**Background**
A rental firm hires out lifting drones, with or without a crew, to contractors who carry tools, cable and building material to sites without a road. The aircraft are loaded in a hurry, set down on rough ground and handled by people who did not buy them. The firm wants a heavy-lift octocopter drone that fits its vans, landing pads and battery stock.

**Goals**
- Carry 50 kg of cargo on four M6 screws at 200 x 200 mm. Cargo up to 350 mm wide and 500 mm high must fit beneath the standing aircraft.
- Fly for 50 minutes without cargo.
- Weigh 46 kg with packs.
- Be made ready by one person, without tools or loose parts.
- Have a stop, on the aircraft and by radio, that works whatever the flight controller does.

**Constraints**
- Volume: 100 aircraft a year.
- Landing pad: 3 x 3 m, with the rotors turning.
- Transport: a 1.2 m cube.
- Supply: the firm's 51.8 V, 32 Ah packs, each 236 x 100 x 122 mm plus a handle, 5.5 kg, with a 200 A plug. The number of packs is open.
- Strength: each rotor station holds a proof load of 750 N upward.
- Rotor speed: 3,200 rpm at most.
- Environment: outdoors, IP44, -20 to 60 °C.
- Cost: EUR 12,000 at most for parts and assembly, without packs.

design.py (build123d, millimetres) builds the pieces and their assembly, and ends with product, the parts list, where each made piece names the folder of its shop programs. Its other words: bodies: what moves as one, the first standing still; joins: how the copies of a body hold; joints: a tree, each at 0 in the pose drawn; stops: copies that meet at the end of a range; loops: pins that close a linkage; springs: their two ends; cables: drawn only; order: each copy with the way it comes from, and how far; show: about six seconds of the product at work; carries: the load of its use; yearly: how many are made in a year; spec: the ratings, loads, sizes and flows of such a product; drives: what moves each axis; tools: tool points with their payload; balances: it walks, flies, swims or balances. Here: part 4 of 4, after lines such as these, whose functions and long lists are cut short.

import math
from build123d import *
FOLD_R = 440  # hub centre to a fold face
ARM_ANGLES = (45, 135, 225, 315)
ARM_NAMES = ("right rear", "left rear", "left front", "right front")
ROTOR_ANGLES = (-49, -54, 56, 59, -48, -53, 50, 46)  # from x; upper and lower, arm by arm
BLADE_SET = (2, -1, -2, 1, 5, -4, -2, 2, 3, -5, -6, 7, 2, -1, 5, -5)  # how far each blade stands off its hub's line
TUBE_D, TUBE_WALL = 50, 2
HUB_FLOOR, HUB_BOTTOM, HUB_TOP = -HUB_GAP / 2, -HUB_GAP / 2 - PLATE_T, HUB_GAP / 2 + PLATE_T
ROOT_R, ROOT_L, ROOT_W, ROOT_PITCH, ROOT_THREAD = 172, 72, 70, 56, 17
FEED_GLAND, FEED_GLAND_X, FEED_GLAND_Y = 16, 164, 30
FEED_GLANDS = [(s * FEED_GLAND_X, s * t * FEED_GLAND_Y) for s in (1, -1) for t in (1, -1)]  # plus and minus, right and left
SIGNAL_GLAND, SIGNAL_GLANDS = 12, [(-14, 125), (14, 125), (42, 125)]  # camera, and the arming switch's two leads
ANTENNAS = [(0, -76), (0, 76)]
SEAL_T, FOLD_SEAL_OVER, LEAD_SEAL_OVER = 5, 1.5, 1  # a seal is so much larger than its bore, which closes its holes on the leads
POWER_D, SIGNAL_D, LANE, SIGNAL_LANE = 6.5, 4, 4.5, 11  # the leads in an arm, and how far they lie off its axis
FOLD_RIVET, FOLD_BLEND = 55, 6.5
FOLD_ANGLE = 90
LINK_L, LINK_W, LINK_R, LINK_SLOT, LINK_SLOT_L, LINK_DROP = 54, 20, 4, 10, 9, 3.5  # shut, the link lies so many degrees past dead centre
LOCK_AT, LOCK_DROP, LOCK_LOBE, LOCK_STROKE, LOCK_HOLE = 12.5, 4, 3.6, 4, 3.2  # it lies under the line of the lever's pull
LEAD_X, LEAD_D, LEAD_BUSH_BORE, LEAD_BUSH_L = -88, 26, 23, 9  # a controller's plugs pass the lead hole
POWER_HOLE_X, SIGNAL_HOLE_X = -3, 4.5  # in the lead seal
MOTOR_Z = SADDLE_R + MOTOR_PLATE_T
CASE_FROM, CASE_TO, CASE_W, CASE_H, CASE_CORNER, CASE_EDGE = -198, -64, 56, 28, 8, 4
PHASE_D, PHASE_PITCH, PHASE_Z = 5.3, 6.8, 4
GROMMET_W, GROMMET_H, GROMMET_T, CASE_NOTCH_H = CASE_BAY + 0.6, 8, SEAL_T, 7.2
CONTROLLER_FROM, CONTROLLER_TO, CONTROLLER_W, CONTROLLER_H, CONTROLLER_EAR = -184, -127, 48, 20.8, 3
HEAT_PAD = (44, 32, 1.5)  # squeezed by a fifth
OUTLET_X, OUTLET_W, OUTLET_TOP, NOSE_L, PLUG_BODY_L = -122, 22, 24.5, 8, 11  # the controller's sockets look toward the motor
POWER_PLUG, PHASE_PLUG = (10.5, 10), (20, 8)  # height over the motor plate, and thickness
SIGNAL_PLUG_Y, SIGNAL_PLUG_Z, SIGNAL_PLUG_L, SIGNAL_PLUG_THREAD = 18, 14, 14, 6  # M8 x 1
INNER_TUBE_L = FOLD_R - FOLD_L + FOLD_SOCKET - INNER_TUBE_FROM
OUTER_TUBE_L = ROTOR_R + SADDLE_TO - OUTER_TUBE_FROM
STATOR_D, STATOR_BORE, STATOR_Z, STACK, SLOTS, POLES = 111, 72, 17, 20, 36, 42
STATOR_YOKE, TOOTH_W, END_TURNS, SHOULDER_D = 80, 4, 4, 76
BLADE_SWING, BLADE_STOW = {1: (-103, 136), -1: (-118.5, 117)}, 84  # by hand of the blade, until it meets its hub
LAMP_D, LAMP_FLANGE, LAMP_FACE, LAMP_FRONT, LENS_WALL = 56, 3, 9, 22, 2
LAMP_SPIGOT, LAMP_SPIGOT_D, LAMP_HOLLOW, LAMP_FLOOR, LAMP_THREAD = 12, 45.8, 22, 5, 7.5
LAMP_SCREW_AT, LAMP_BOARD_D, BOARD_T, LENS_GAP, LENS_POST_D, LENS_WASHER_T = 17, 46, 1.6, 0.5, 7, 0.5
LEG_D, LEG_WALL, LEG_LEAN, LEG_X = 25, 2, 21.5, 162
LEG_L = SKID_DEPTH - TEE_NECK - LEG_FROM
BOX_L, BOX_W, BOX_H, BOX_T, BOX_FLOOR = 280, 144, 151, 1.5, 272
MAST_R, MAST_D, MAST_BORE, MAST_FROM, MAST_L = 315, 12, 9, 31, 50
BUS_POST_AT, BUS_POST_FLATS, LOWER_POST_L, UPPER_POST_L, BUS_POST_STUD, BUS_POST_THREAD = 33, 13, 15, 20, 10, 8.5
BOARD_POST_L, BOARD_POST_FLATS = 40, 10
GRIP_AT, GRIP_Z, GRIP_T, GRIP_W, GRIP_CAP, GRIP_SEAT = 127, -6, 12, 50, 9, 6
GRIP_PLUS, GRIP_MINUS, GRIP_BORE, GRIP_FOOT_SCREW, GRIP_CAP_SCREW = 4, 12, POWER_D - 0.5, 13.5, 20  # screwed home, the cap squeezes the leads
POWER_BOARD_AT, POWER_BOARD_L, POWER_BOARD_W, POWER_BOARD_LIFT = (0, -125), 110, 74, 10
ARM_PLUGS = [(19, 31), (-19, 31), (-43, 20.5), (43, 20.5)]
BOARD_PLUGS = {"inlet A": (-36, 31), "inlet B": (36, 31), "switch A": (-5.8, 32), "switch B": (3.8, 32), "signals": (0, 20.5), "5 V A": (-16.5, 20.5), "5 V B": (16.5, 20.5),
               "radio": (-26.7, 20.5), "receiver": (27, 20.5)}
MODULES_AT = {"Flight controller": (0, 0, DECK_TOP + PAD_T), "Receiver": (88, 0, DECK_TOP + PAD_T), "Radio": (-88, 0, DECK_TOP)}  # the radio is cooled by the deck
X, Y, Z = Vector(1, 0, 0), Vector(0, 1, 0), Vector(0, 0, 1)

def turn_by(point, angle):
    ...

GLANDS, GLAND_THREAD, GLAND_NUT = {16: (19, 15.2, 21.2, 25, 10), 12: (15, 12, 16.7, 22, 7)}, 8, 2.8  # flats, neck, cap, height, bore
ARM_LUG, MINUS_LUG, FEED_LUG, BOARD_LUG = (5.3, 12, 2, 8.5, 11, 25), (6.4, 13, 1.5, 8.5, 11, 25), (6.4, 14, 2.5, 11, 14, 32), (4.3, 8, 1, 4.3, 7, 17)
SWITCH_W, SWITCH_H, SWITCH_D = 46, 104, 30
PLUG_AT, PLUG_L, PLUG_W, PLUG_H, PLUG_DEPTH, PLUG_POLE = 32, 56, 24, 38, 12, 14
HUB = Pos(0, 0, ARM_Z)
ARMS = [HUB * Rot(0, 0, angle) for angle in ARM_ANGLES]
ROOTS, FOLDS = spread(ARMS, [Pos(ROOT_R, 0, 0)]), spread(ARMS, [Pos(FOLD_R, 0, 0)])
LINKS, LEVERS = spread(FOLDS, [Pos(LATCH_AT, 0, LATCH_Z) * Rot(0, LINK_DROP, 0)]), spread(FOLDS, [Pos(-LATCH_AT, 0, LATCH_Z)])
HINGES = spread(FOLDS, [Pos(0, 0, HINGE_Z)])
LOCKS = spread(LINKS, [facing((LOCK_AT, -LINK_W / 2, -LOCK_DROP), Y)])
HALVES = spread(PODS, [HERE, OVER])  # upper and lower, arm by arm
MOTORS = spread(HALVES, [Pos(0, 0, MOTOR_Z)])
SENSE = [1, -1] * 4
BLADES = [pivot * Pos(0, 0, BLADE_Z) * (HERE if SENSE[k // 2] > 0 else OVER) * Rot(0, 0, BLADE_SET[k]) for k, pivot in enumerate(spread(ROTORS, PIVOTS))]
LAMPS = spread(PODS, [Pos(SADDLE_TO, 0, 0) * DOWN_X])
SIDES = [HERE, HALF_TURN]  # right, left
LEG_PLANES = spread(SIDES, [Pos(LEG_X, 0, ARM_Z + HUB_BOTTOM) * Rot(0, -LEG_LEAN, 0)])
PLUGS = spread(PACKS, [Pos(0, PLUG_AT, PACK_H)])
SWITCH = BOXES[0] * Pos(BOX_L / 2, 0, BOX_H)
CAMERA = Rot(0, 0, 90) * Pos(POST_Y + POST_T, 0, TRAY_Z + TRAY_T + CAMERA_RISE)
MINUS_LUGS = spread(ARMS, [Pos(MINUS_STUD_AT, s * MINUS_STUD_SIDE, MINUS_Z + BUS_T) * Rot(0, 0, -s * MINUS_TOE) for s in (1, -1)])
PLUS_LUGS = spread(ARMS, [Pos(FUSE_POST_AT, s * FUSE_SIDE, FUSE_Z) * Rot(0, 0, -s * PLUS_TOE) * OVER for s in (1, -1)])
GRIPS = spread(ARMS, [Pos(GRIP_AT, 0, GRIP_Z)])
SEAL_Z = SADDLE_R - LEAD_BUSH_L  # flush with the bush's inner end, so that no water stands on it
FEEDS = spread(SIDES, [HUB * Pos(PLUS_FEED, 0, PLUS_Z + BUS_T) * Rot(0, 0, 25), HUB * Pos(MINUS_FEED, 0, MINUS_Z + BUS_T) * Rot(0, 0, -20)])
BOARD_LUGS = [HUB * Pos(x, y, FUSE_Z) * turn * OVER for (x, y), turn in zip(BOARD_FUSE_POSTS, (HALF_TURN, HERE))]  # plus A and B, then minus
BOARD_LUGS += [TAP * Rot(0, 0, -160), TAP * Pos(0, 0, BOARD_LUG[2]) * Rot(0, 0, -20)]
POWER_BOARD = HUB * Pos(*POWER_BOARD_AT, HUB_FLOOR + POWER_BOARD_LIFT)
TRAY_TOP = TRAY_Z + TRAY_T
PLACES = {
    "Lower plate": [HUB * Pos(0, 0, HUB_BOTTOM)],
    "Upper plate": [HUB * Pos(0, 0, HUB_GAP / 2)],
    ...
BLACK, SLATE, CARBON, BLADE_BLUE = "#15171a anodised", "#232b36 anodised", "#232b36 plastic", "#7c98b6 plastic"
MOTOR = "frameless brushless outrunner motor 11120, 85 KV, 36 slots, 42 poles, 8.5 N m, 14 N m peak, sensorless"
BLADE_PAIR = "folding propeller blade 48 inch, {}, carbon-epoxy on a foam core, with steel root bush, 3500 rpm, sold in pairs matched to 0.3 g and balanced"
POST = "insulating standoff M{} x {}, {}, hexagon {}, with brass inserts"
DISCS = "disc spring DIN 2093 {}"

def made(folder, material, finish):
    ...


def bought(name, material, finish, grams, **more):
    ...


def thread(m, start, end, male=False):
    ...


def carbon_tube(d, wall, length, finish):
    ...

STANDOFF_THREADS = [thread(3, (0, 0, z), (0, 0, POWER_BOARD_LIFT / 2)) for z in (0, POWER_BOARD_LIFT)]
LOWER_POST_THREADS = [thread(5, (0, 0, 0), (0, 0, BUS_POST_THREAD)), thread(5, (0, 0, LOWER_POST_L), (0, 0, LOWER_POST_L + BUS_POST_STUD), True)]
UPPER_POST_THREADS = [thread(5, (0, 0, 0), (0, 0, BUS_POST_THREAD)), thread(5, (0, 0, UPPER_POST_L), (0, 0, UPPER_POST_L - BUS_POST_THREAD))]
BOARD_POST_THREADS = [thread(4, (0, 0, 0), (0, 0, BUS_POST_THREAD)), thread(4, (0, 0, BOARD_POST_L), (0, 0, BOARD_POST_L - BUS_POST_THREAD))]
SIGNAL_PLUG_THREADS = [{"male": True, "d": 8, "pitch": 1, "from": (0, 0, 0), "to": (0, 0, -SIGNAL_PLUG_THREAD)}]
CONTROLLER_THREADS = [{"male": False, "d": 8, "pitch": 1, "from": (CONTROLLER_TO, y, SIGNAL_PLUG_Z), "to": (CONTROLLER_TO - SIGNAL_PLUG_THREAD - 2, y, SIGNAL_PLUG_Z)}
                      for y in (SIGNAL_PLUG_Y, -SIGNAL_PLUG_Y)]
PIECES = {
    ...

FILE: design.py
    "Lower busbar post": bought(POST.format(5, LOWER_POST_L, "male and female", BUS_POST_FLATS), "PA6-GF30", "white plastic", 6, threads=LOWER_POST_THREADS),
    "Upper busbar post": bought(POST.format(5, UPPER_POST_L, "female", BUS_POST_FLATS), "PA6-GF30", "white plastic", 6, threads=UPPER_POST_THREADS),
    "Post screw, thread lock": {"bought": "ISO7380 M5x10", "finish": "stainless steel"},
    "Arm cable lug": bought("crimp cable lug 10 mm2, M5, with heat-shrink sleeve", "copper", "tin-plated copper", 4),
    "Minus cable lug": bought("crimp cable lug 10 mm2, M6, with heat-shrink sleeve", "copper", "tin-plated copper", 4),
    "Minus stud": {"bought": "STUD M6x12"},
    "Minus nut": {"bought": "ISO7040 M6"},
    "Fuse post washer": {"bought": "ISO7089 M5"},
    "Fuse post": bought(POST.format(5, UPPER_POST_L, "female", BUS_POST_FLATS), "PA6-GF30", "white plastic", 6, threads=UPPER_POST_THREADS),
    "Fuse post screw, thread lock": {"bought": "ISO7380 M5x12", "finish": "stainless steel"},
    "Fuse stud": {"bought": "STUD M5x12"},
    "Motor fuse": bought("bolt-down fuse MIDI 70 V 100 A, M5", "PA66 and tinned copper", "#2f5fa8 plastic", 4),
    "Fuse nut": {"bought": "ISO7040 M5"},
    "Fuse screw, thread lock": {"bought": "ISO7380 M5x10", "finish": "stainless steel"},
    "Lead clamp": made("lead_clamp", "PA12", "black plastic"),
    "Lead clamp cap": made("lead_clamp_cap", "PA12", "black plastic"),
    "Lead clamp screw": {"bought": "TAPPING 3.5x13", "finish": "stainless steel"},
    "Board fuse": bought("bolt-tag ceramic fuse BS 88, 150 V DC 6 A, breaks 50 kA, 38 centres", "ceramic and tinned copper", "white plastic", 6),
    "Board fuse stud": {"bought": "STUD M4x10"},
    "Board fuse nut": {"bought": "ISO10511 M4"},
    "Board fuse post": bought(POST.format(4, BOARD_POST_L, "female", BOARD_POST_FLATS), "PA6-GF30", "white plastic", 7, threads=BOARD_POST_THREADS),
    "Board fuse screw, thread lock": {"bought": "ISO7380 M4x8", "finish": "stainless steel"},
    "Board cable lug": bought("crimp cable lug 1.5 mm2, M4, with heat-shrink sleeve", "copper", "tin-plated copper", 0.64),
    "Board lug bolt": {"bought": "ISO7380 M4x12", "finish": "stainless steel"},
    "Board lug nut": {"bought": "ISO10511 M4"},
    "Feed cable lug": bought("crimp cable lug 25 mm2, M6, with heat-shrink sleeve", "copper", "tin-plated copper", 11),
    "Feed bolt": {"bought": "ISO4762 M6x16", "finish": "stainless steel"},
    "Feed nut": {"bought": "ISO7040 M6"},
    "Power board": made("power_board", "FR4", "green"),
    "Board standoff": bought("hexagon standoff M3 x 10, female-female, 5.5 across flats, brass", "brass", "brass", 1.76, threads=STANDOFF_THREADS),
    "Board screw, thread lock": {"bought": "ISO7380 M3x6", "finish": "stainless steel"},
    "Module pad": made("module_pad", "foam", "black rubber"),
    "Flight controller": bought("flight controller 5 V 3 W with two supply inlets, three IMUs, barometer, CAN and 12 PWM outputs, IP65", "cased electronics", "dark grey plastic", 95),
    "Radio": bought("data and video radio 4S to 18S 12 W, 30 km, with a 12 V outlet for a camera, fan and cooling base, IP54", "cased electronics", "black plastic", 130),
    "Receiver": bought("control receiver 5 V 1 W with two radio stop outputs, IP65", "cased electronics", "black plastic", 35),
    "Mast arm tube": carbon_tube(TUBE_D, TUBE_WALL, INNER_TUBE_L, CARBON),
    "Inner tube": carbon_tube(TUBE_D, TUBE_WALL, INNER_TUBE_L, CARBON),
    "Mast foot": made("mast_foot", "aluminium 6061-T6", BLACK),
    "Mast bush": bought("nylon cable bush 7 x 5 x 8, flanged", "PA6", "black plastic", 0.2),
    "Mast": made("mast", "aluminium 6061-T6", BLACK),
    "Satellite receiver": bought("GNSS receiver with compass 5 V 0.5 W, four constellations, CAN, IP67", "cased electronics", "white plastic", 40),
    "Fixed fold half": made("fixed_fold_half", "aluminium 7075-T6", SLATE),
    "Fold seal": made("fold_seal", "rubber EPDM", "black rubber"),
    "Moving fold half": made("moving_fold_half", "aluminium 7075-T6", SLATE),
    "Arm rivet": bought("blind rivet 4 x 10, dome, stainless steel A2, grip 4.5 to 6.5", "stainless steel", "stainless steel", 1.4, set=True),
    "Fold pinch screw, thread lock": {"bought": "ISO4762 M5x16", "finish": "stainless steel"},
    "Hinge bush": bought("wrapped composite bush 10 x 12 x 15", "mild steel strip with sintered bronze and PTFE lining", "tin-plated steel", 3.9),
    "Brake plate": made("brake_plate", "stainless steel 304", "stainless steel"),
    "Hinge sleeve": made("hinge_sleeve", "stainless steel 303", "stainless steel"),
    "Hinge disc springs": bought(DISCS.format("A, 20 x 10.2 x 1.1, 1520 N, two nested"), "spring steel 51CrV4", "zinc flake", 4),
    "Hinge pin": bought("shoulder screw 10 x 40, M8, ISO 7379, 12.9", "alloy steel 12.9", "black zinc flake", 39, threads=[thread(8, (0, 0, -2.8), (0, 0, -13), True)]),
    "Hinge washer": {"bought": "ISO7089 M8"},
    "Hinge nut": {"bought": "ISO7040 M8"},
    "Link fork": made("link_fork", "aluminium 7075-T6", BLACK),
    "Link knee": made("link_knee", "aluminium 7075-T6", BLACK),
    "Link screw, thread lock": {"bought": "ISO7380 M5x30", "finish": "stainless steel"},
    "Link disc springs": bought(DISCS.format("A, 10 x 5.2 x 0.5, 325 N, three nested"), "spring steel 51CrV4", "zinc flake", 0.66),
    "Link washer": {"bought": "ISO7089 M5"},
    "Link nut": {"bought": "ISO7040 M5"},
    "Link jam nut": {"bought": "ISO4035 M5"},
    "Link pin": {"bought": "ISO2338 5x20", "finish": "stainless steel"},
    "Lock screw, thread lock": {"bought": "ISO4762 M3x30", "finish": "stainless steel"},
    "Lock spring": made("lock_spring", "stainless steel 304", "stainless steel"),
    "Lock button": made("lock_button", "stainless steel 303", "stainless steel"),
    "Latch lever": made("latch_lever", "aluminium 7075-T6", SLATE),
    "Lever pin": {"bought": "ISO2338 5x28", "finish": "stainless steel"},
    "Outer tube": carbon_tube(TUBE_D, TUBE_WALL, OUTER_TUBE_L, CARBON),
    "Pod saddle": made("pod_saddle", "aluminium 6061-T6", BLACK),
    "Saddle dowel": bought("coiled spring pin ISO 8750 5 x 10", "stainless steel", "stainless steel", 1),
    "Lead bush": bought("nylon cable bush 26 x 23 x 9, flanged", "PA6", "black plastic", 2.4),
    "Lead seal": made("lead_seal", "rubber EPDM", "black rubber"),
    "Saddle screw, thread lock": {"bought": "ISO4762 M4x14", "finish": "black zinc flake"},
    "Motor plate": made("motor_plate", "aluminium 6061-T6", BLACK),
    "Motor plate screw, thread lock": {"bought": "ISO7380 M5x10", "finish": "stainless steel"},
    "Speed controller": bought("potted FOC speed controller 14S, 80 V, 80 A, 150 A peak, CAN and PWM, with sealed sockets", "FR4 and aluminium", "green", 140, threads=CONTROLLER_THREADS),
    "Controller screw, thread lock": {"bought": "ISO7380 M3x8", "finish": "stainless steel"},
    "Motor plug": bought("keyed latching two-pole plug, 90 A, sealed", "PA6 and gold-plated brass", "#e0b020 plastic", 9),
    "Phase plug": bought("keyed latching three-pole plug, 90 A, sealed", "PA6 and gold-plated brass", "black plastic", 9),
    "Signal plug": bought("keyed screw-locking six-pole plug M8 x 1, moulded on its lead, IP67", "PUR and brass", "black plastic", 3, threads=SIGNAL_PLUG_THREADS),
    "Heat pad": bought("self-adhesive silicone thermal gap pad {} x {} x {}, 3 W/m K".format(*HEAT_PAD), "silicone", "grey rubber", 6),
    "Case gasket": made("case_gasket", "foam", "black rubber"),
    "Phase grommet": made("phase_grommet", "rubber EPDM", "black rubber"),
    "Controller case": made("controller_case", "aluminium 6061-T6", BLACK),
    "Lower controller case": made("lower_controller_case", "aluminium 6061-T6", BLACK),
    "Case screw, thread lock": {"bought": "ISO4762 M3x25", "finish": "stainless steel"},
    "Motor base": made("motor_base", "aluminium 6061-T6", BLACK),
    "Motor screw, thread lock": {"bought": "ISO4762 M5x16", "finish": "stainless steel"},
    "Stator stack": bought(MOTOR, "laminated silicon steel", "steel", 520),
    "Stator windings": bought(MOTOR, "copper, resin-locked", "copper", 300),
    "Bearing outer ring": {"bought": "BEARING 6002"},  # ordered as 2RS, with a rubber seal on both sides
    "Bearing inner ring": {"bought": "BEARING 6002"},
    "Bearing spacer": made("bearing_spacer", "stainless steel 303", "stainless steel"),
    "Bearing circlip": bought("bore circlip DIN 472 32 x 1.2, groove 33.7 x 1.3", "spring steel", "zinc flake", 2.3),
    "Bearing wave washer": bought("wave spring washer for a 32 mm bearing, 31.6 x 26.4 x 0.4, 50 N", "spring steel", "blackened steel", 0.74, flexible=True),
    "Motor shaft": made("motor_shaft", "stainless steel 420", "stainless steel"),
    "Magnet ring": bought(MOTOR, "steel ring with neodymium magnets", BLACK, 310, inside="nickel"),
    "Motor bell": made("motor_bell", "aluminium 6061-T6", BLACK),
    "Bell washer": bought("thick washer M6, DIN 7349, 6.4 x 17 x 3", "stainless steel", "stainless steel", 4.6),
    "Bell screw, thread lock": {"bought": "ISO7380 M6x16", "finish": "stainless steel"},
    "Fan cover": made("fan_cover", "PA6-GF30", "#2a3038 plastic"),
    "Propeller hub": made("propeller_hub", "aluminium 7075-T6", BLACK),
    "Hub screw, thread lock": {"bought": "ISO4762 M4x14", "finish": "black zinc flake"},
    "Friction washer": bought("composite thrust washer 14 x 26 x 1.5", "mild steel strip with sintered bronze and PTFE lining", "tin-plated steel", 4.2),
    "Pivot disc spring": bought(DISCS.format("C, 28 x 14.2 x 0.8, 800 N"), "spring steel 51CrV4", "zinc flake", 2.9),
    "Upper propeller blade": bought(BLADE_PAIR.format("anticlockwise"), "carbon fibre epoxy", BLADE_BLUE, 170),
    "Lower propeller blade": bought(BLADE_PAIR.format("clockwise"), "carbon fibre epoxy", BLADE_BLUE, 170),
    "Propeller top plate": made("propeller_top_plate", "aluminium 7075-T6", BLACK),
    "Pivot screw, thread lock": {"bought": "ISO7380 M6x16", "finish": "black zinc flake"},
    "Lamp holder": made("lamp_holder", "aluminium 6061-T6", "aluminium"),
    "Lamp gland": {"bought": "GLAND M12", "finish": "black plastic"},
    "Lamp seal": {"bought": "ORING 48x2"},
    "Lamp board": made("lamp_board", "FR4", "white"),
    "Lamp lens": made("lamp_lens", "PC", "clear"),
    "Lens washer": {"bought": "NYLON M3"},
    "Lens screw, nylon patch": {"bought": "ISO7380 M3x20", "finish": "stainless steel"},
    "Leg flange": made("leg_flange", "aluminium 6061-T6", BLACK),
    "Leg flange screw, thread lock": {"bought": "ISO4762 M6x20", "finish": "black zinc flake"},
    "Leg socket": made("leg_socket", "aluminium 6061-T6", BLACK),
    "Leg": carbon_tube(LEG_D, LEG_WALL, LEG_L, "#15171a plastic"),
    "Socket bolt": {"bought": "ISO4762 M4x40", "finish": "black zinc flake"},
    "Socket nut": {"bought": "ISO10511 M4"},
    "Skid tee": made("skid_tee", "aluminium 6061-T6", BLACK),
    "Tee washer": {"bought": "ISO7089 M4", "finish": "black zinc flake"},
    "Tee bolt": {"bought": "ISO4762 M4x35", "finish": "black zinc flake"},
    "Tee nut": {"bought": "ISO10511 M4"},
    "Skid": made("skid", "aluminium 7075-T6", "#55646e anodised"),
    "Skid rivet": bought("blind rivet 4 x 8, dome, aluminium, grip 3 to 5", "aluminium AlMg3.5", BLACK, 0.7, set=True),
    "Skid cap": bought("rubber end cap for 25 mm tube", "rubber EPDM", "black rubber", 4),
    "Leg clamp": made("leg_clamp", "aluminium 6061-T6", BLACK),
    "Clamp screw, thread lock": {"bought": "ISO4762 M4x14", "finish": "stainless steel"},
    "Seat screw, thread lock": {"bought": "ISO7380 M5x10", "finish": "black zinc flake"},
    "Bracket screw, thread lock": {"bought": "ISO7380 M5x12", "finish": "black zinc flake"},
    "Tray bracket": made("tray_bracket", "aluminium 5052-H32", BLACK),
    "Tray": made("tray", "aluminium 6061-T6", "#8ea6b8 anodised"),
    "Tray bolt": {"bought": "ISO7380 M5x16", "finish": "stainless steel"},
    "Tray nut": {"bought": "ISO7040 M5"},
    "Hanger": made("hanger", "aluminium 6061-T6", BLACK),
    "Hanger top screw, thread lock": {"bought": "ISO7380 M6x16", "finish": "stainless steel"},
    "Hanger screw, thread lock": {"bought": "ISO4762 M6x20", "finish": "black zinc flake"},
    "Hanger foot": made("hanger_foot", "aluminium 6061-T6", BLACK),
    "Foot screw, thread lock": {"bought": "ISO7380 M5x10", "finish": "stainless steel"},
    "Tray post": made("tray_post", "aluminium 6061-T6", BLACK),
    "Post head": made("post_head", "aluminium 6061-T6", "aluminium"),
    "Tray post screw, thread lock": {"bought": "ISO7380 M6x16", "finish": "stainless steel"},
    "Cargo camera": bought("downward camera 12 V 2 W, IP67", "cased electronics", "black plastic", 25, threads=[thread(4, (0, 0, 0), (10, 0, 0))]),
    "Camera screw, thread lock": {"bought": "ISO4762 M4x14", "finish": "stainless steel"},
    "Battery box": made("battery_box", "aluminium 5052-H32", BLACK),
    "Box side": made("box_side", "aluminium 5052-H32", BLACK),
    "Box rivet": bought("blind rivet 4 x 8, dome, aluminium, grip 3 to 5", "aluminium AlMg3.5", BLACK, 0.7, set=True),
    "Pack guide": made("pack_guide", "PA6-GF30", "black plastic"),
    "Guide screw": {"bought": "TAPPING 3.5x13", "finish": "black zinc flake"},
    "Battery pack": bought("lithium battery pack 14S 51.8 V 32 Ah, 12 C, with handle, keyed socket, protection board, fuse and thermistor", "semi-solid lithium cells", "#1c2026 plastic", 5500),
    "Battery strap": bought("hook-and-loop strap 25 x 500", "fabric", "black fabric", 18, flexible=True),
    "Battery plug": bought("keyed anti-spark battery plug, two poles, 200 A, 400 A peak", "PA6 and gold-plated copper", "#39424e plastic", 70),
    "Arming switch": bought("arming switch with lit latching stop button, two positive-opening contacts on separate leads, 12 V, IP65", "cased switch", "#3a4148 plastic", 120),
    "Switch bolt": {"bought": "ISO7380 M4x12", "finish": "stainless steel"},
    "Switch nut": {"bought": "ISO10511 M4"},
}
LOCKED, PATCHED = ", thread lock", ", nylon patch"


def one(name, k=0):
    return f"{name}-{k + 1}"


def share(name, k=0, of=1):
    """The numbers of the copies that belong to the k-th of so many arms, rotors or sides."""
    size = len(PLACES[name]) // of
    return list(range(k * size, (k + 1) * size))


def copies_of(names, k=0, of=1):
    return [one(name, i) for name in names for i in share(name, k, of)]


def spot(frame, at=(0, 0, 0)):
    return [round(v, 3) for v in (frame * Pos(*at)).position]


def heading(frame, way):
    return [round(v, 5) + 0.0 for v in ((frame * Pos(*way)).position - frame.position).normalized()]


def pairs(first, second, how):
    """Joins two kinds copy by copy; the fewer take several of the other each."""
    a, b = (copies_of([kind]) if isinstance(kind, str) else kind for kind in (first, second))
    most = max(len(a), len(b))
    return [[a[k * len(a) // most], b[k * len(b) // most], how] for k in range(most)]


# ---------------------------------------------------------------- bodies and joints
ROTOR_NAMES = [f"{arm} {level} rotor" for arm in ARM_NAMES for level in ("upper", "lower")]
BLADE_NAMES = [f"{rotor[:-6]} blade {n}" for rotor in ROTOR_NAMES for n in (1, 2)]
BLADE_COPIES = [one(f"{'Lower' if k // 2 % 2 else 'Upper'} propeller blade", k // 4 * 2 + k % 2) for k in range(len(BLADES))]
INNER_TUBES = copies_of(["Mast arm tube", "Inner tube"])
ON_OUTER_ARM = ["Moving fold half", "Hinge bush", "Outer tube", "Pod saddle", "Saddle dowel", "Lead bush", "Lead seal", "Saddle screw" + LOCKED, "Motor plate",
                "Motor plate screw" + LOCKED, "Speed controller", "Controller screw" + LOCKED, "Motor plug", "Phase plug", "Signal plug", "Heat pad", "Case gasket", "Phase grommet",
                "Controller case", "Lower controller case", "Case screw" + LOCKED, "Motor base", "Motor screw" + LOCKED, "Stator stack", "Stator windings", "Bearing outer ring",
                "Bearing circlip", "Bearing wave washer", "Link pin", "Lamp holder", "Lamp gland", "Lamp seal", "Lamp board", "Lamp lens", "Lens washer", "Lens screw" + PATCHED]
ON_ROTOR = ["Motor shaft", "Bearing inner ring", "Bearing spacer", "Magnet ring", "Motor bell", "Bell washer", "Bell screw" + LOCKED, "Fan cover", "Propeller hub",
            "Hub screw" + LOCKED, "Friction washer", "Pivot disc spring", "Propeller top plate", "Pivot screw" + LOCKED]
ON_LINK = ["Link fork", "Link knee", "Link screw" + LOCKED, "Link disc springs", "Link washer", "Link nut", "Link jam nut", "Lock spring"]
LATCH_SWING, LEVER_SWING = 198.9, 133.7
TOGGLE = 0.035  # at dead centre the link's disc springs give 0.04 mm more; the link is drawn rigid, so the fold's range takes that up
BODIES, JOINTS, STOPS, LOOPS, SPRINGS, DRIVES = {"frame": copies_of(["Lower plate"])}, [], [], [], [], []


def hinge(name, on, moves, frame, at, axis, **more):
    JOINTS.append({"name": name, "type": "hinge", "on": on, "moves": moves, "at": spot(frame, at), "axis": heading(frame, axis), **more})


def stow_angle(k):
    """The turn that sets a propeller hub across its arm."""
    return (180 - SENSE[k] * (ROTOR_ANGLES[k] - ARM_ANGLES[k // 2])) % 180 - 90


def stowed(k, share_of_turn=1):
    """The joint values that lay a rotor's blades back along its arm."""
    across = (SENSE[k] * (ROTOR_ANGLES[k] - ARM_ANGLES[k // 2]) + stow_angle(k)) % 360
    inward = [SENSE[k] * s * (1 if across == 90 else -1) * BLADE_STOW for s in (1, -1)]
    return {BLADE_NAMES[2 * k + n]: share_of_turn * (inward[n] - BLADE_SET[2 * k + n]) for n in (0, 1)}


for a, arm in enumerate(ARM_NAMES):
    outer, link, lever, lock = (f"{arm} {part}" for part in ("outer arm", "latch link", "latch lever", "lock pin"))
    BODIES[outer] = copies_of(ON_OUTER_ARM, a, 4) + copies_of(["Arm rivet"], 3 * a + 2, 12) + copies_of(["Fold pinch screw" + LOCKED], 2 * a + 1, 8)
    BODIES[link] = copies_of(ON_LINK, a, 4) + [one("Lever pin", 2 * a + 1)]
    BODIES[lever] = copies_of(["Latch lever"], a, 4)
    BODIES[lock] = copies_of(["Lock screw" + LOCKED, "Lock button"], a, 4)
    freed = {f"{arm} lock": LOCK_STROKE, **{name: value for k in (2 * a, 2 * a + 1) for name, value in {ROTOR_NAMES[k]: stow_angle(k), **stowed(k)}.items()}}
    locked = [one("Lock screw" + LOCKED, a), one("Latch lever", a)]
    hinge(f"{arm} fold", "frame", outer, HINGES[a], (0, 0, 0), Y, range=[-TOGGLE, FOLD_ANGLE], after={**freed, f"{arm} latch": 15}, holds_by=[one("Link knee", a), one("Moving fold half", a)])
    hinge(f"{arm} latch", outer, link, LINKS[a], (0, 0, 0), -Y, range=[0, LATCH_SWING], after=freed, holds_by=locked)
    hinge(f"{arm} lever", link, lever, LINKS[a], (LINK_L, 0, 0), Y, range=[0, LEVER_SWING], after=freed, holds_by=locked)
    JOINTS.append({"name": f"{arm} lock", "type": "slide", "on": link, "moves": lock, "at": spot(LOCKS[a]), "axis": heading(LOCKS[a], -Z), "range": [0, LOCK_STROKE]})
    LOOPS.append({"between": [lever, "frame"], "at": spot(LEVERS[a]), "axis": heading(LEVERS[a], Y)})
    STOPS += [{"joint": f"{arm} fold", "at": end, "between": [one("Moving fold half", a), one("Fixed fold half", a)]} for end in (0, FOLD_ANGLE)]
    STOPS += [{"joint": f"{arm} latch", "at": end, "between": [one(piece, a), one("Moving fold half", a)]} for end, piece in ((0, "Link knee"), (LATCH_SWING, "Fixed fold half"))]
    STOPS += [{"joint": f"{arm} lock", "at": end, "between": [one(piece, a), one("Link fork", a)]} for end, piece in ((0, "Lock screw" + LOCKED), (LOCK_STROKE, "Lock button"))]
    SPRINGS.append({"copy": one("Lock spring", a), "from": [link, spot(PLACES["Lock spring"][a])], "to": [lock, spot(PLACES["Lock button"][a])]})

for k, rotor in enumerate(ROTOR_NAMES):
    BODIES[rotor] = copies_of(ON_ROTOR, k, 8)
    hinge(rotor, f"{ARM_NAMES[k // 2]} outer arm", rotor, MOTORS[k], (0, 0, STATOR_Z), Z)
    DRIVES.append({"joint": rotor, "by": [one("Stator stack", k), one("Magnet ring", k)], "rated": 8.5, "peak": 14, "speed": 19200})

for k, name in enumerate(BLADE_NAMES):
    BODIES[name] = [BLADE_COPIES[k]]
    hinge(name, ROTOR_NAMES[k // 2], name, BLADES[k], (0, 0, 0), Z, range=[end - BLADE_SET[k] for end in BLADE_SWING[SENSE[k // 2]]], holds_by=[one("Friction washer", 2 * k), BLADE_COPIES[k]])

# ---------------------------------------------------------------- joins
JOINS = [
    *pairs(INNER_TUBES, "Root block", "glue"), *pairs(INNER_TUBES, "Fixed fold half", "glue"), *pairs("Outer tube", "Moving fold half", "glue"),  # the pinch screws close the seam
    *pairs(copies_of(["Root dowel"], 0, 2), "Root block", "press"), *pairs(copies_of(["Root dowel"], 1, 2), "Root block", "press"),
    *pairs("Outer tube", "Pod saddle", "clamp"), *pairs("Saddle dowel", "Pod saddle", "press"), *pairs("Hinge bush", "Moving fold half", "press"),
    *pairs("Link pin", "Moving fold half", "press"), *pairs(copies_of(["Lever pin"])[::2], "Fixed fold half", "press"), *pairs(copies_of(["Lever pin"])[1::2], "Link knee", "press"),
    *pairs("Lead bush", "Pod saddle", "glue"), *pairs("Mast bush", "Mast foot", "glue"), *pairs("Lead seal", "Lead bush", "press"), *pairs("Fold seal", "Fixed fold half", "press"),
    *pairs("Case gasket", "Motor plate", "glue"), *pairs("Phase grommet", "Motor plate", "glue"), *pairs("Heat pad", "Speed controller", "glue"),
    *pairs("Motor plug", "Speed controller", "snap"), *pairs("Phase plug", "Speed controller", "snap"),
    *pairs("Mast foot", "Mast arm tube", "clamp"), *pairs("Mast", "Mast foot", "glue"), *pairs("Satellite receiver", "Mast", "glue"),
    *pairs("Canopy standoff", "Side wall", "press"), *pairs("Fuse stud", "Plus busbar", "press"), *pairs("Board fuse stud", "Plus busbar", "press"),
    *pairs("Minus stud", "Minus busbar", "press"),
    *pairs("Canopy gasket", "Upper plate", "glue"), *pairs("Module pad", "Avionics deck", "glue"), *pairs("Module pad", copies_of(["Flight controller", "Receiver"]), "glue"),
    *pairs("Radio", "Avionics deck", "glue"),  # with heat-conducting tape
    *pairs("Stator stack", "Motor base", "glue"), *pairs(copies_of(["Bearing outer ring"])[::2], "Motor base", "glue"), *pairs("Bearing circlip", "Motor base", "snap"),
    *pairs("Magnet ring", "Motor bell", "press"),  # shrunk on with retaining compound
    *pairs("Fan cover", "Propeller hub", "glue"), *pairs("Lamp holder", "Outer tube", "glue"),
    *pairs("Leg flange", "Leg socket", "weld"), *pairs("Leg", "Leg socket", "clamp"), *pairs("Skid", "Skid tee", "glue"),
    *pairs("Skid cap", "Skid", "press"), *pairs(copies_of(["Leg clamp"])[:8], "Leg", "clamp"), *pairs(copies_of(["Leg clamp"])[8:], "Leg", "clamp"),
    *pairs("Battery strap", "Battery box", "tie"), *pairs("Battery strap", "Battery pack", "tie"),  # drawn tight and closed by hook and loop
    *pairs("Battery plug", "Battery pack", "press"),  # its spring contacts hold it
]

# ---------------------------------------------------------------- cables
# Main rail: two 14S packs in parallel, 51.8 V (58.8 V full), 280 A in loaded hover and 700 A for seconds at peak torque. Each pack has its own
#   protection and fuse, and one keyed anti-spark plug with 25 mm2 silicone leads straight to the busbars; no switch lies in the rail.
# Motors: each has a 100 A fuse on the plus busbar, a pair of 10 mm2 silicone leads through the arm, its own 80 A speed controller and three
#   6 mm2 phase leads; the controller senses the rotor from the phases, so there is no encoder and no brake. In the hub the leads end in lugs,
#   M5 for plus and M6 for minus; at the controller every lead ends in a keyed plug that latches or screws on. A clamp in the hub and rubber
#   seals in the fold and the pod grip the leads, so that folding works the coil in the outer tube and nothing else.
# Auxiliary rails: the power board has two separate inlets, each behind a 6 A fuse on the plus busbar. Three 100 V converters, each behind a
#   fuse of its own, make 5 V A and 12 V (0.5 A, for the lamps, fused arm by arm) from inlet A, and 5 V B from inlet B. The 5 V rails (1 A each)
#   go to the flight controller's two inlets; it feeds the satellite receiver. The board itself feeds the control receiver, on the lead that
#   brings its stop outputs, through a switch from each 5 V rail that passes 0.25 A at most and lets nothing back; the lead between receiver
#   and flight controller carries signals only. The radio takes inlet A through a 1 A fuse and a plug unlike all others,
#   and feeds the camera.
# Signals: one six-core cable an arm takes two throttle pulses, CAN (telemetry only) and 12 V from the board to the upper controller; a jumper
#   goes on to the lower controller, and a lead from there to the lamp. Satellite receiver, receiver and radio plug into the flight controller,
#   the camera into the radio; receiver and radio each have a coaxial lead to an antenna under the hub.
# Stop: the board holds all eight throttle lines low, whatever the flight controller does, while both of the receiver's radio stop outputs are
#   high, or both contacts of the arming switch are open. Each contact has its own lead, and either 5 V rail works the stop: with one lead lost
#   the switch still stops and the aircraft flies on; with both lost it stays stopped. The flight controller reads both contacts on two spare
#   pins and will not arm while they differ; the button glows only while the lines are really held. It is worked with the rotors at rest.
RED, DARK, GREY = "#b0211c rubber", "black rubber", "grey rubber"
FEED_Z, SIGNAL_Z, OVER_BARS = -88, -74, 22
COIL_FROM, COIL_L, COIL_R, COIL_TURNS = 530, 290, 16.5, 3.25
LAMP_CORE_D, LAMP_LOOP_R, LAMP_LOOP_Z = 1, 8, GLAND_THREAD - LAMP_SPIGOT
CABLES = []


def on(body, frame, *points):
    """Points of a cable in one frame; each is a place and the way that the cable runs there."""
    return [[body, spot(frame, at), heading(frame, way)] for at, way in points]


def cable(d, finish, *runs):
    CABLES.append({"d": d, "finish": finish, "through": [point for run in runs for point in run]})


def traced(place, steps):
    """Points along a curve that runs from place(0) to place(1)."""
    return [(tuple(place(k / steps)), tuple((place(k / steps + 1e-4) - place(k / steps - 1e-4)).normalized())) for k in range(steps + 1)]


def coil(y, z):
    """A lane's points through the service coil: the bundle is twisted and opens toward the tube's wall."""
    def place(u):
        swell = 1 + (COIL_R / math.hypot(y, z) - 1) * (1 - math.cos(math.pi * u) ** 4) ** 2
        return Vector(COIL_FROM + u * COIL_L, *turn_by((swell * y, swell * z), 360 * COIL_TURNS * (u - math.sin(2 * math.pi * u) / (4 * math.pi) - math.sin(4 * math.pi * u) / (8 * math.pi))))

    return traced(place, 18)


def along_arm(a, y, z):
    """A lane inside an arm's tubes. The fold seals hold it, so the fold draws 60 mm of it out of the coil when the arm drops."""
    inner = on("frame", ARMS[a], ((ROOT_R + 70, y, z), X), ((FOLD_R - FOLD_RIVET, y, z), X), ((FOLD_R - SEAL_T, y, z), X))
    return inner + on(f"{ARM_NAMES[a]} outer arm", ARMS[a], ((FOLD_R + SEAL_T, y, z), X), ((FOLD_R + FOLD_RIVET, y, z), X), *coil(y, z))


def to_motor_plug(y):
    """A half circle out of the tube, through the lead seal and back into the plug."""
    low, high = POWER_D / 2 + 0.1, MOTOR_Z + POWER_PLUG[0]
    r = (high - low) / 2
    turns = [(turn_by((0, -r), angle), turn_by((1, 0), angle)) for angle in range(0, 181, 45)]
    bend = [((LEAD_X + POWER_HOLE_X - r + x, y, low + r + z), (u, 0, v)) for (x, z), (u, v) in turns]
    return bend[:-1] + [((OUTLET_X + PLUG_BODY_L, y, high), -X)]


def to_signal_plug(side):
    """From the lead seal into the controller's inlet (-1) or outlet (1)."""
    x = LEAD_X + SIGNAL_HOLE_X
    return [((x, side * LANE, SEAL_Z), Z), ((x, side * LANE, SEAL_Z + SEAL_T), Z), ((x - 5, side * 10, MOTOR_Z + 6), (-0.6, side * 0.55, 0.6)),
            ((CONTROLLER_TO + SIGNAL_PLUG_L, side * SIGNAL_PLUG_Y, MOTOR_Z + SIGNAL_PLUG_Z), -X)]


def lamp_loop(side):
    """Behind the gland a core of the lamp's lead makes one turn, so that the board can be lifted and unplugged."""
    def place(u):
        return Vector(*turn_by((side * (1 + LAMP_LOOP_R * math.sin(math.pi * u)), 0), 360 * u), LAMP_LOOP_Z + u * (LAMP_FACE - LAMP_LOOP_Z))

    return traced(place, 4)


def backward(points):
    return [(at, -Vector(way)) for at, way in points[::-1]]


def lug_end(place, lug, way=X):
    return on("frame", place, ((lug[5], 0, lug[3] / 2 + 0.1), way))


def board_plug(at, top):
    return on("frame", POWER_BOARD, ((*at, BOARD_T), Z)) + on("frame", HUB, ((POWER_BOARD_AT[0] + at[0], POWER_BOARD_AT[1] + at[1], top), Z))


def through_gland(k):
    return on("frame", HUB, ((*SIGNAL_GLANDS[k], 4), -Z), ((*SIGNAL_GLANDS[k], HUB_BOTTOM - GLANDS[SIGNAL_GLAND][3]), -Z))

for a, arm in enumerate(ARM_NAMES):
    outer, left, rear = f"{arm} outer arm", (1 if "left" in arm else -1), (1 if "rear" in arm else -1)
    for half, up in ((2 * a, 1), (2 * a + 1, -1)):
        for lug, size, pole, groove, colour in ((PLUS_LUGS[half], ARM_LUG, 1, GRIP_PLUS, RED), (MINUS_LUGS[half], MINUS_LUG, -1, GRIP_MINUS, DARK)):
            run = lug_end(lug, size) + on("frame", GRIPS[a], *(((s * GRIP_T / 2, up * groove, 0), X) for s in (-1, 1)))
            run += on("frame", ARMS[a], ((ROOT_R + 10, up * groove, up * pole * LANE), X))
            cable(POWER_D, colour, run, along_arm(a, up * LANE, up * pole * LANE), on(outer, HALVES[half], *to_motor_plug(-pole * LANE)))
        for y in (-PHASE_PITCH, 0, PHASE_PITCH):
            ends = ((OUTLET_X + PLUG_BODY_L, y, PHASE_PLUG[0]), X), ((-43, y, STATOR_Z - END_TURNS), (0.6, 0, 0.8))
            cable(PHASE_D, DARK, on(outer, MOTORS[half], ends[0], ((CASE_TO - GROMMET_T, y, PHASE_Z), X), ((CASE_TO + 3, y, PHASE_Z), X), ends[1]))
    if rear > 0:
        run = board_plug(ARM_PLUGS[a], OVER_BARS - 14) + on("frame", HUB, ((ARM_PLUGS[a][0], -80, OVER_BARS), Y), ((ARM_PLUGS[a][0], 10, OVER_BARS), Y))
        run += on("frame", ARMS[a], ((70, -left * 8, OVER_BARS - 2), (1, left * 0.2, -0.1)), ((ROOT_R - ROOT_L / 2, 0, 12), (1, 0, -0.1)))
    else:
        run = board_plug(ARM_PLUGS[a], 2) + on("frame", ARMS[a], ((112, left * 30, 17), (0.6, -left, 0)), ((ROOT_R - ROOT_L / 2, left * 7, 14), (1, -left * 0.4, -0.1)))
    upper, lower = HALVES[2 * a:2 * a + 2]
    cable(SIGNAL_D, GREY, run, along_arm(a, 0, SIGNAL_LANE), on(outer, upper, ((LEAD_X - 15, -SIGNAL_LANE, 0), X), *to_signal_plug(-1)))
    cable(SIGNAL_D, GREY, on(outer, upper, *backward(to_signal_plug(1))), on(outer, lower, *to_signal_plug(-1)))
    cable(SIGNAL_D, GREY, on(outer, lower, *backward(to_signal_plug(1)), ((LEAD_X + 25, 0, 0), X)), on(outer, LAMPS[a], ((0, 0, -50), Z), ((0, 0, LAMP_LOOP_Z), Z)))
    for side, colour in ((1, RED), (-1, DARK)):
        cable(LAMP_CORE_D, colour, on(outer, LAMPS[a], *lamp_loop(side)))
    # a braided sleeve gathers the leads across the fold and keeps them from between its faces
    cable(2 * SIGNAL_LANE + 5, "black fabric", on("frame", FOLDS[a], ((-SEAL_T, 0, 0), X)), on(outer, FOLDS[a], ((SEAL_T, 0, 0), X), ((COIL_FROM - FOLD_R, 0, 0), X)))

for k, (lug, (x, y)) in enumerate(zip(FEEDS, FEED_GLANDS)):
    pole, out = (1, -1)[k % 2], (1, -1)[k // 2]
    over = ((137, 27, 2), (1, 0.11, 0)) if pole > 0 else ((126.5, -15.7, -5.2), (1, -0.38, 0.59))
    run = lug_end(lug, FEED_LUG) + on("frame", HUB * SIDES[k // 2], over) + on("frame", HUB, ((x, y, -25 if pole > 0 else -29), -Z))
    run += on("frame", HUB, ((x, y, HUB_BOTTOM - GLANDS[FEED_GLAND][3]), -Z), ((x + out * 28, 0.85 * y, FEED_Z), (out, -y / 130, -0.05)))
    cable(9, RED if pole > 0 else DARK, run, on("frame", PLUGS[k // 2], ((pole * PLUG_POLE, 0, PLUG_H), -Z)))

for k, lug in enumerate(BOARD_LUGS):
    (x, y), side, pole = BOARD_PLUGS[("inlet A", "inlet B")[k % 2]], (-1, 1)[k % 2], (1, -1)[k // 2]
    over = on("frame", HUB, ((side * 50, -105, 21), (-side, -0.4, -0.3)) if pole > 0 else ((side * 33, -80, -1), (side * 0.3, -1, 0.35)))
    cable(2.5, RED if pole > 0 else DARK, lug_end(lug, BOARD_LUG), over, on("frame", POWER_BOARD, ((x + side * pole * 2, y, 11), -Z), ((x + side * pole * 2, y, BOARD_T), -Z)))

SOCKET_Z, RADIO_Z = (MODULES_AT[name][2] + 8 for name in ("Flight controller", "Radio"))
for name, d in (("signals", 6), ("5 V A", 3), ("5 V B", 3)):
    x = BOARD_PLUGS[name][0]
    cable(d, GREY, board_plug(BOARD_PLUGS[name], SOCKET_Z - 21), on("frame", HUB, ((x, -83, SOCKET_Z), Y), ((x, -44, SOCKET_Z), Y)))
cable(3, DARK, board_plug(BOARD_PLUGS["radio"], 26), on("frame", HUB, ((-46, -98, RADIO_Z), (-1, 0.35, 0)), ((-88, -48, RADIO_Z), Y)))
cable(4, GREY, board_plug(BOARD_PLUGS["receiver"], 28), on("frame", HUB, ((47, -100, SOCKET_Z), (1, 0.25, 0)), ((99, -36, SOCKET_Z), Y)))
cable(4, GREY, on("frame", HUB, ((34, 0, SOCKET_Z), X), ((60, 0, SOCKET_Z), X)))
cable(4, GREY, on("frame", HUB, ((-34, 0, SOCKET_Z), -X), ((-54, 0, RADIO_Z), -X)))
for (x, y), start, side in zip(ANTENNAS, ((77, -36, SOCKET_Z), (-74, 48, RADIO_Z)), (1, -1)):
    run = on("frame", HUB, (start, -side * Y), ((side * 50, y + side * 2, 42), (-side, -side * 0.15, -0.15)), ((side * 24, y, 36), (-side, 0, -0.35)), ((side * 9, y, 18), (-side * 0.3, 0, -1)))
    cable(3, DARK, run, on("frame", HUB, ((x, y, HUB_BOTTOM + GLAND_THREAD), -Z), ((x, y, HUB_BOTTOM), -Z)))
cable(4, DARK, on("frame", HUB, ((0, 44, SOCKET_Z), Y), ((28, 82, 42), (1, 0.35, -0.3))),
      on("frame", ARMS[0], ((112, 17, 24), (1, -0.7, -0.35)), ((ROOT_R - ROOT_L / 2, 7, 16), (1, -0.1, -0.2)), ((ROOT_R + 20, 9, 12), X), ((MAST_R - 36, 11, 11), X),
         ((MAST_R - 14, 6, 12.5), (1, -0.45, 0.2)), ((MAST_R, 0, 26), Z), ((MAST_R, 0, MAST_FROM + MAST_L), Z)))
cable(4, DARK, on("frame", HUB, ((-102, 48, RADIO_Z), Y), ((-72, 88, RADIO_Z - 2), (1, 0.4, -0.15)), ((-30, 112, 26), (1, 0.8, -0.7))), through_gland(0),
      on("frame", HUB, ((-24, 145, -110), (-0.1, 0.35, -1)), ((-20, 172, -190), (0.2, 0.25, -1))), on("frame", CAMERA, ((24, 0, 7), -Z)))
for k, name in ((1, "switch A"), (2, "switch B")):
    x, (u, v) = BOARD_PLUGS[name][0], SIGNAL_GLANDS[k]
    run = board_plug(BOARD_PLUGS[name], OVER_BARS - 14) + on("frame", HUB, ((x, -79, OVER_BARS), Y), ((x, 76, OVER_BARS), Y), ((0.7 * u, v - 15, OVER_BARS - 2), (u / 50, 1, -0.15)))
    run += through_gland(k) + on("frame", HUB, ((u + 16, v + 10 - 5 * k, SIGNAL_Z), (1, 0.3, 0)), ((150, 161 - 6 * k, SIGNAL_Z - 12), (1, 0, -0.2)))
    cable(SIGNAL_D, DARK, run, on("frame", SWITCH, ((SWITCH_D * (3 - k) / 3, SWITCH_W / 2, 30), -Y)))


# ---------------------------------------------------------------- order of assembly
def put(name, numbers=None, way=Z, travel=45, **more):
    """Steps that bring copies in along an axis of their own; those that come the same way share a step."""
    steps = {}
    for k in share(name) if numbers is None else numbers:
        steps.setdefault(tuple(heading(PLACES[name][k], way)), []).append(one(name, k))
    return [{"put": names, "from": list(way), "travel": travel, **more} for way, names in steps.items()]


def put_each(name, numbers, way=Z, travel=45):
    return [step for k in numbers for step in put(name, [k], way, travel)]


def put_round(name, numbers, *moves):
    """A step of several straight moves, each a way and a length, from the copies' place outward."""
    return {"put": [one(name, k) for k in numbers], "path": [[round(v * length, 2) for v in heading(PLACES[name][numbers[0]], way)] for way, length in moves]}


def first(*names):
    return [{"put": list(names)}]


def group(name, steps, frame, way, travel):
    return [{"group": name, "steps": steps}, {"put": ["@" + name], "from": heading(frame, way), "travel": travel}]


def inner_arm_steps(a):
    steps = first(one("Root block", a)) + put(*(("Inner tube", [a - 1]) if a else ("Mast arm tube", [0])), X, 100)
    steps += put("Arm rivet", share("Arm rivet", 3 * a, 12))
    if a == 0:
        steps += put("Mast foot", way=-Z, travel=130) + put("Clamp screw" + LOCKED, share("Clamp screw" + LOCKED)[-1:])
    steps += put("Fixed fold half", [a], X, 70) + put("Fold pinch screw" + LOCKED, [2 * a]) + put("Arm rivet", share("Arm rivet", 3 * a + 1, 12))
    return group(f"{ARM_NAMES[a]} inner arm", steps, HUB, Z, 80)


def busbar_steps(k):
    """The plus (0) or the minus busbar, with its studs and the lugs of the packs."""
    feeds = share("Feed cable lug")[k::2]
    steps = first(("Plus", "Minus")[k] + " busbar-1")
    if k:
        steps += put("Minus stud", way=-Z) + put("Fuse post washer") + put("Fuse post") + put("Fuse post screw" + LOCKED)
        steps += put_each("Board cable lug", share("Board cable lug", 1, 2)) + put("Board lug bolt") + put("Board lug nut")
    else:
        steps += put("Fuse stud", way=-Z) + put("Board fuse stud", way=-Z)
    steps += put("Feed cable lug", feeds) + put("Feed bolt", feeds) + put("Feed nut", feeds)
    return group(("plus", "minus")[k] + " busbar", steps, HUB, Z, 70)


def undercarriage_steps(s):
    legs = share("Leg", s, 2)
    steps = first(one("Skid", s)) + put("Skid tee", legs[:1], Y, 360) + put("Skid tee", legs[1:], -Y, 360) + put("Skid rivet", legs) + put("Skid cap", legs)
    steps += put("Leg", legs, -X) + put_each("Tee washer", share("Tee washer", s, 2)) + put_each("Tee bolt", legs) + put_each("Tee nut", legs)
    clamps = [k for leg in legs for k in (8 + leg, 2 * leg, 2 * leg + 1)]
    steps += [{"put": [one("Leg clamp", k)], "from": heading(LEG_PLANES[s], Z), "travel": 300} for k in clamps] + put("Clamp screw" + LOCKED, clamps)
    return group(("right", "left")[s] + " undercarriage", steps, LEG_PLANES[s], -Z, 70) + put_each("Socket bolt", legs, travel=50) + put_each("Socket nut", legs)


def tray_steps():
    feet = share("Foot screw" + LOCKED)
    steps = first("Tray-1") + put("Hanger foot") + put("Foot screw" + LOCKED, feet[:8]) + put("Hanger") + put("Hanger screw" + LOCKED)
    steps += put("Tray post") + put("Post head", way=-Z) + put("Tray post screw" + LOCKED) + put("Cargo camera", way=X) + put("Camera screw" + LOCKED)
    return group("tray", steps, HUB, -Z, 200) + put("Hanger top screw" + LOCKED, travel=80) + put("Foot screw" + LOCKED, feet[8:], travel=80)


def box_steps(s):
    inner, outer = share("Box side", s, 2)[::(1, -1)[s]]
    box = first(one("Battery box", s)) + put("Pack guide", share("Pack guide", s, 2), travel=BOX_H) + put("Guide screw", share("Guide screw", s, 2))
    steps = put("Box side", [inner]) + put("Seat screw" + LOCKED, share("Seat screw" + LOCKED, s, 2)) + group(("right", "left")[s] + " box", box, LEG_PLANES[s], X, 160)
    return steps + [{"put": [one("Box side", outer)], "from": heading(LEG_PLANES[s], X), "travel": 160}] + put("Box rivet", share("Box rivet", s, 2))


def motor_steps(k):
    def parts(name, way=Z, travel=45):
        return put(name, share(name, k, 8), way, travel)

    def bearing(n, way):
        return [{"put": [one(f"Bearing {ring} ring", 2 * k + n) for ring in ("outer", "inner")], "from": heading(MOTORS[k], way), "travel": 20}]

    bell = first(one("Motor bell", k)) + parts("Magnet ring", -Z)
    motor = first(one("Motor base", k)) + [{"put": copies_of(["Stator stack", "Stator windings"], k, 8), "from": heading(MOTORS[k], Z), "travel": 35}]
    motor += bearing(0, -Z) + parts("Bearing circlip", -Z, 10) + parts("Motor shaft", -Z, 75) + parts("Bearing spacer", travel=60) + parts("Bearing wave washer")
    motor += [{**bearing(1, Z)[0], "travel": 40}] + group(f"{ROTOR_NAMES[k][:-6]} bell", bell, MOTORS[k], Z, 60) + parts("Bell washer") + parts("Bell screw" + LOCKED)
    steps = parts("Lead bush") + parts("Lead seal") + parts("Motor plate") + parts("Motor plate screw" + LOCKED)
    steps += group(f"{ROTOR_NAMES[k][:-6]} motor", motor, MOTORS[k], Z, 20) + parts("Motor screw" + LOCKED, travel=80)
    steps += parts("Case gasket") + parts("Phase grommet", Y) + parts("Speed controller") + parts("Controller screw" + LOCKED) + parts("Heat pad")
    steps += [put_round(name, [k], (X, NOSE_L + 1), (Z, 30)) for name in ("Motor plug", "Phase plug")] + parts("Signal plug", travel=20)
    return steps + put(("Controller case", "Lower controller case")[k % 2], [k // 2], travel=50) + parts("Case screw" + LOCKED)


def outer_arm_steps(a):
    def parts(name, way=Z, travel=45):
        return put(name, share(name, a, 4), way, travel)

    steps = first(one("Moving fold half", a)) + parts("Hinge bush") + parts("Outer tube", X, 70) + put("Fold pinch screw" + LOCKED, [2 * a + 1]) + put("Arm rivet", share("Arm rivet", 3 * a + 2, 12))
    for k in (2 * a, 2 * a + 1):
        steps += group(f"{ROTOR_NAMES[k][:-6]} saddle", first(one("Pod saddle", k)) + put("Saddle dowel", [k]), HALVES[k], Z, 40)
    steps += parts("Saddle screw" + LOCKED) + motor_steps(2 * a) + motor_steps(2 * a + 1)
    steps += group(f"{ARM_NAMES[a]} lamp holder", first(one("Lamp holder", a)) + parts("Lamp gland"), LAMPS[a], Z, 45)
    steps += parts("Lamp seal") + parts("Lamp board") + parts("Lamp lens") + parts("Lens washer") + parts("Lens screw" + PATCHED)
    steps = put_each("Fold seal", share("Fold seal", a, 4), travel=30) + parts("Brake plate", X, 30) + group(f"{ARM_NAMES[a]} outer arm", steps, ARMS[a], X, 30) + parts("Hinge sleeve")
    springs = share("Hinge disc springs", a, 4)
    steps += put("Hinge disc springs", springs[:1], -Z) + put("Hinge disc springs", springs[1:]) + parts("Hinge pin", travel=60) + parts("Hinge washer") + parts("Hinge nut")
    springs = [step for k in share("Link disc springs", a, 4) for step in put("Link disc springs", [k], -Z if k % 2 else Z)]
    knee = first(one("Link knee", a)) + parts("Link screw" + LOCKED) + springs + parts("Link washer") + parts("Link nut") + parts("Link jam nut", -Z)
    link = first(one("Link fork", a)) + group(f"{ARM_NAMES[a]} knee", knee, LINKS[a], X, 15)
    steps += group(f"{ARM_NAMES[a]} link", link, HUB, Z, 30) + parts("Link pin") + parts("Latch lever", travel=30) + parts("Lever pin")
    return steps + parts("Lock screw" + LOCKED) + parts("Lock spring") + parts("Lock button")


def propeller_steps(k):
    """A propeller is built and balanced on the bench, and goes on whole."""
    def parts(name, way=Z, travel=45):
        return put(name, share(name, k, 8), way, travel)

    washers = share("Friction washer", k, 8)
    steps = first(one("Propeller hub", k)) + parts("Fan cover", -Z) + put("Friction washer", washers[::2])
    steps += [{"put": BLADE_COPIES[2 * k:2 * k + 2], "from": heading(MOTORS[k], Z), "travel": 45}] + put("Friction washer", washers[1::2])
    steps += parts("Pivot disc spring", -Z) + parts("Propeller top plate") + parts("Pivot screw" + LOCKED)
    return group(f"{ROTOR_NAMES[k][:-6]} propeller", steps, MOTORS[k], Z, 30) + parts("Hub screw" + LOCKED)


ROOT_SCREW, POST_SCREWS, STANDOFF_SCREWS = "Root screw" + LOCKED, share("Post screw" + LOCKED), share("Standoff screw" + LOCKED)
BOARD_FUSE_SCREW = "Board fuse screw" + LOCKED
ORDER = [
    *first("Lower plate-1"), *put("Board standoff"), *put("Board screw" + LOCKED, share("Board screw" + LOCKED, 0, 2)),
    *[step for name in ("Feed gland", "Feed gland nut", "Signal gland", "Signal gland nut", "Antenna", "Antenna nut") for step in put(name, travel=80)],
    *[step for a in range(4) for step in inner_arm_steps(a)], *put(ROOT_SCREW, share(ROOT_SCREW)[16:]), *put("Root dowel", share("Root dowel", 0, 2), -Z),
    *[step for k in range(4) for step in group(f"leg mount {k + 1}", first(one("Leg flange", k)) + put("Leg socket", [k], X), HUB, -Z, 30)], *put("Leg flange screw" + LOCKED),
    *put("Lower busbar post"), *put("Post screw" + LOCKED, POST_SCREWS[:4]), *busbar_steps(1), *put("Upper busbar post"), *busbar_steps(0), *put("Post screw" + LOCKED, POST_SCREWS[4:]),
    *put("Board fuse post"), *put(BOARD_FUSE_SCREW, share(BOARD_FUSE_SCREW, 0, 2)), *put("Board cable lug", share("Board cable lug", 0, 2), -Z),
    *put("Board fuse"), *put("Board fuse nut"), *put(BOARD_FUSE_SCREW, share(BOARD_FUSE_SCREW, 1, 2)),
    *put("Lead clamp", travel=70), *put("Lead clamp screw", share("Lead clamp screw", 0, 2)),
    *put("Power board", travel=70), *put("Board screw" + LOCKED, share("Board screw" + LOCKED, 1, 2), travel=70),
    *put("Hub standoff", travel=70), *put("Standoff screw" + LOCKED, STANDOFF_SCREWS[:12]),
    *[step for k in (0, 1) for step in group(f"wall {k + 1}", first(one("Side wall", k)) + put("Canopy standoff", share("Canopy standoff", k, 2), -Z), HUB, Z, 75)],
    *put("End wall", way=Y, travel=75),
    *undercarriage_steps(0), *undercarriage_steps(1), *tray_steps(),
    *put("Tray bracket", way=-X, travel=60), *put("Bracket screw" + LOCKED), *put("Tray bolt"), *put("Tray nut"),
    *box_steps(0), *box_steps(1), put_round("Arming switch", [0], (X, 10), (-Z, 300)), *put("Switch bolt"), *put("Switch nut"),
    *[step for a in range(4) for step in outer_arm_steps(a)],
    *put("Minus cable lug", travel=70), *put("Minus nut", travel=70), *put("Arm cable lug", way=-Z), *put("Motor fuse"), *put("Fuse nut"), *put("Fuse screw" + LOCKED),
    *put("Lead clamp cap"), *put("Lead clamp screw", share("Lead clamp screw", 1, 2)),
    *put("Upper plate"), *put(ROOT_SCREW, share(ROOT_SCREW)[:16]), *put("Root dowel", share("Root dowel", 1, 2), -Z), *put("Standoff screw" + LOCKED, STANDOFF_SCREWS[12:]),
    *put("Avionics deck"), *put("Deck screw" + LOCKED), *put("Module pad"), *[step for name in MODULES_AT for step in put(name)],
    *put("Mast bush"), *put("Mast", way=X), *put("Satellite receiver"),
    *[step for k in range(8) for step in propeller_steps(k)], *put("Canopy gasket"), *put("Canopy", travel=150), *put("Canopy screw" + PATCHED),
    *put("Battery pack", travel=BOX_H + 1), {"put": copies_of(["Battery strap"]), "in_place": "tied"}, *put("Battery plug", travel=30),
]

SPIN = 1800
SHOW = [
    {"light": True, "seconds": 0.4},
    {"move": {rotor: SPIN + stow_angle(k) for k, rotor in enumerate(ROTOR_NAMES)}, "seconds": 3, "steady": True},
    {"move": {name: value for k in range(8) for name, value in stowed(k).items()}, "seconds": 0.8},
    {"move": {f"{arm} lock": LOCK_STROKE for arm in ARM_NAMES}, "seconds": 0.2},
    {"move": {f"{arm} latch": LATCH_SWING for arm in ARM_NAMES}, "seconds": 1.2},
    {"move": {f"{arm} latch": 0 for arm in ARM_NAMES}, "seconds": 1.2},
    {"move": {f"{arm} lock": 0 for arm in ARM_NAMES}, "seconds": 0.2},
    {"move": {name: 0 for name in BLADE_NAMES}, "seconds": 0.6},
]

product = {
    "name": "Heavy-lift coaxial octocopter drone",
    "yearly": 100,
    "pieces": PIECES,
    "bodies": BODIES,
    "joins": JOINS,
    "joints": JOINTS,
    "stops": STOPS,
    "loops": LOOPS,
    "springs": SPRINGS,
    "drives": DRIVES,
    "tools": [{"on": "Tray-1", "at": [0, 0, TRAY_TOP], "payload_kg": 50}],
    "carries": [{"on": ["Tray-1"], "newtons": 490}],
    "balances": True,
    "cables": CABLES,
    "order": ORDER,
    "show": SHOW,
    "spec": {"grams": 46000, "volts": 51.8, "ip": 44, "run_hours": 0.83, "celsius": [-20, 60], "use": "outdoor", "rpm": 3200,
             "loads": [{"on": "Pod saddle-1", "newtons": 750, "way": [0, 0, 1], "at": spot(MOTORS[0])}]},
}
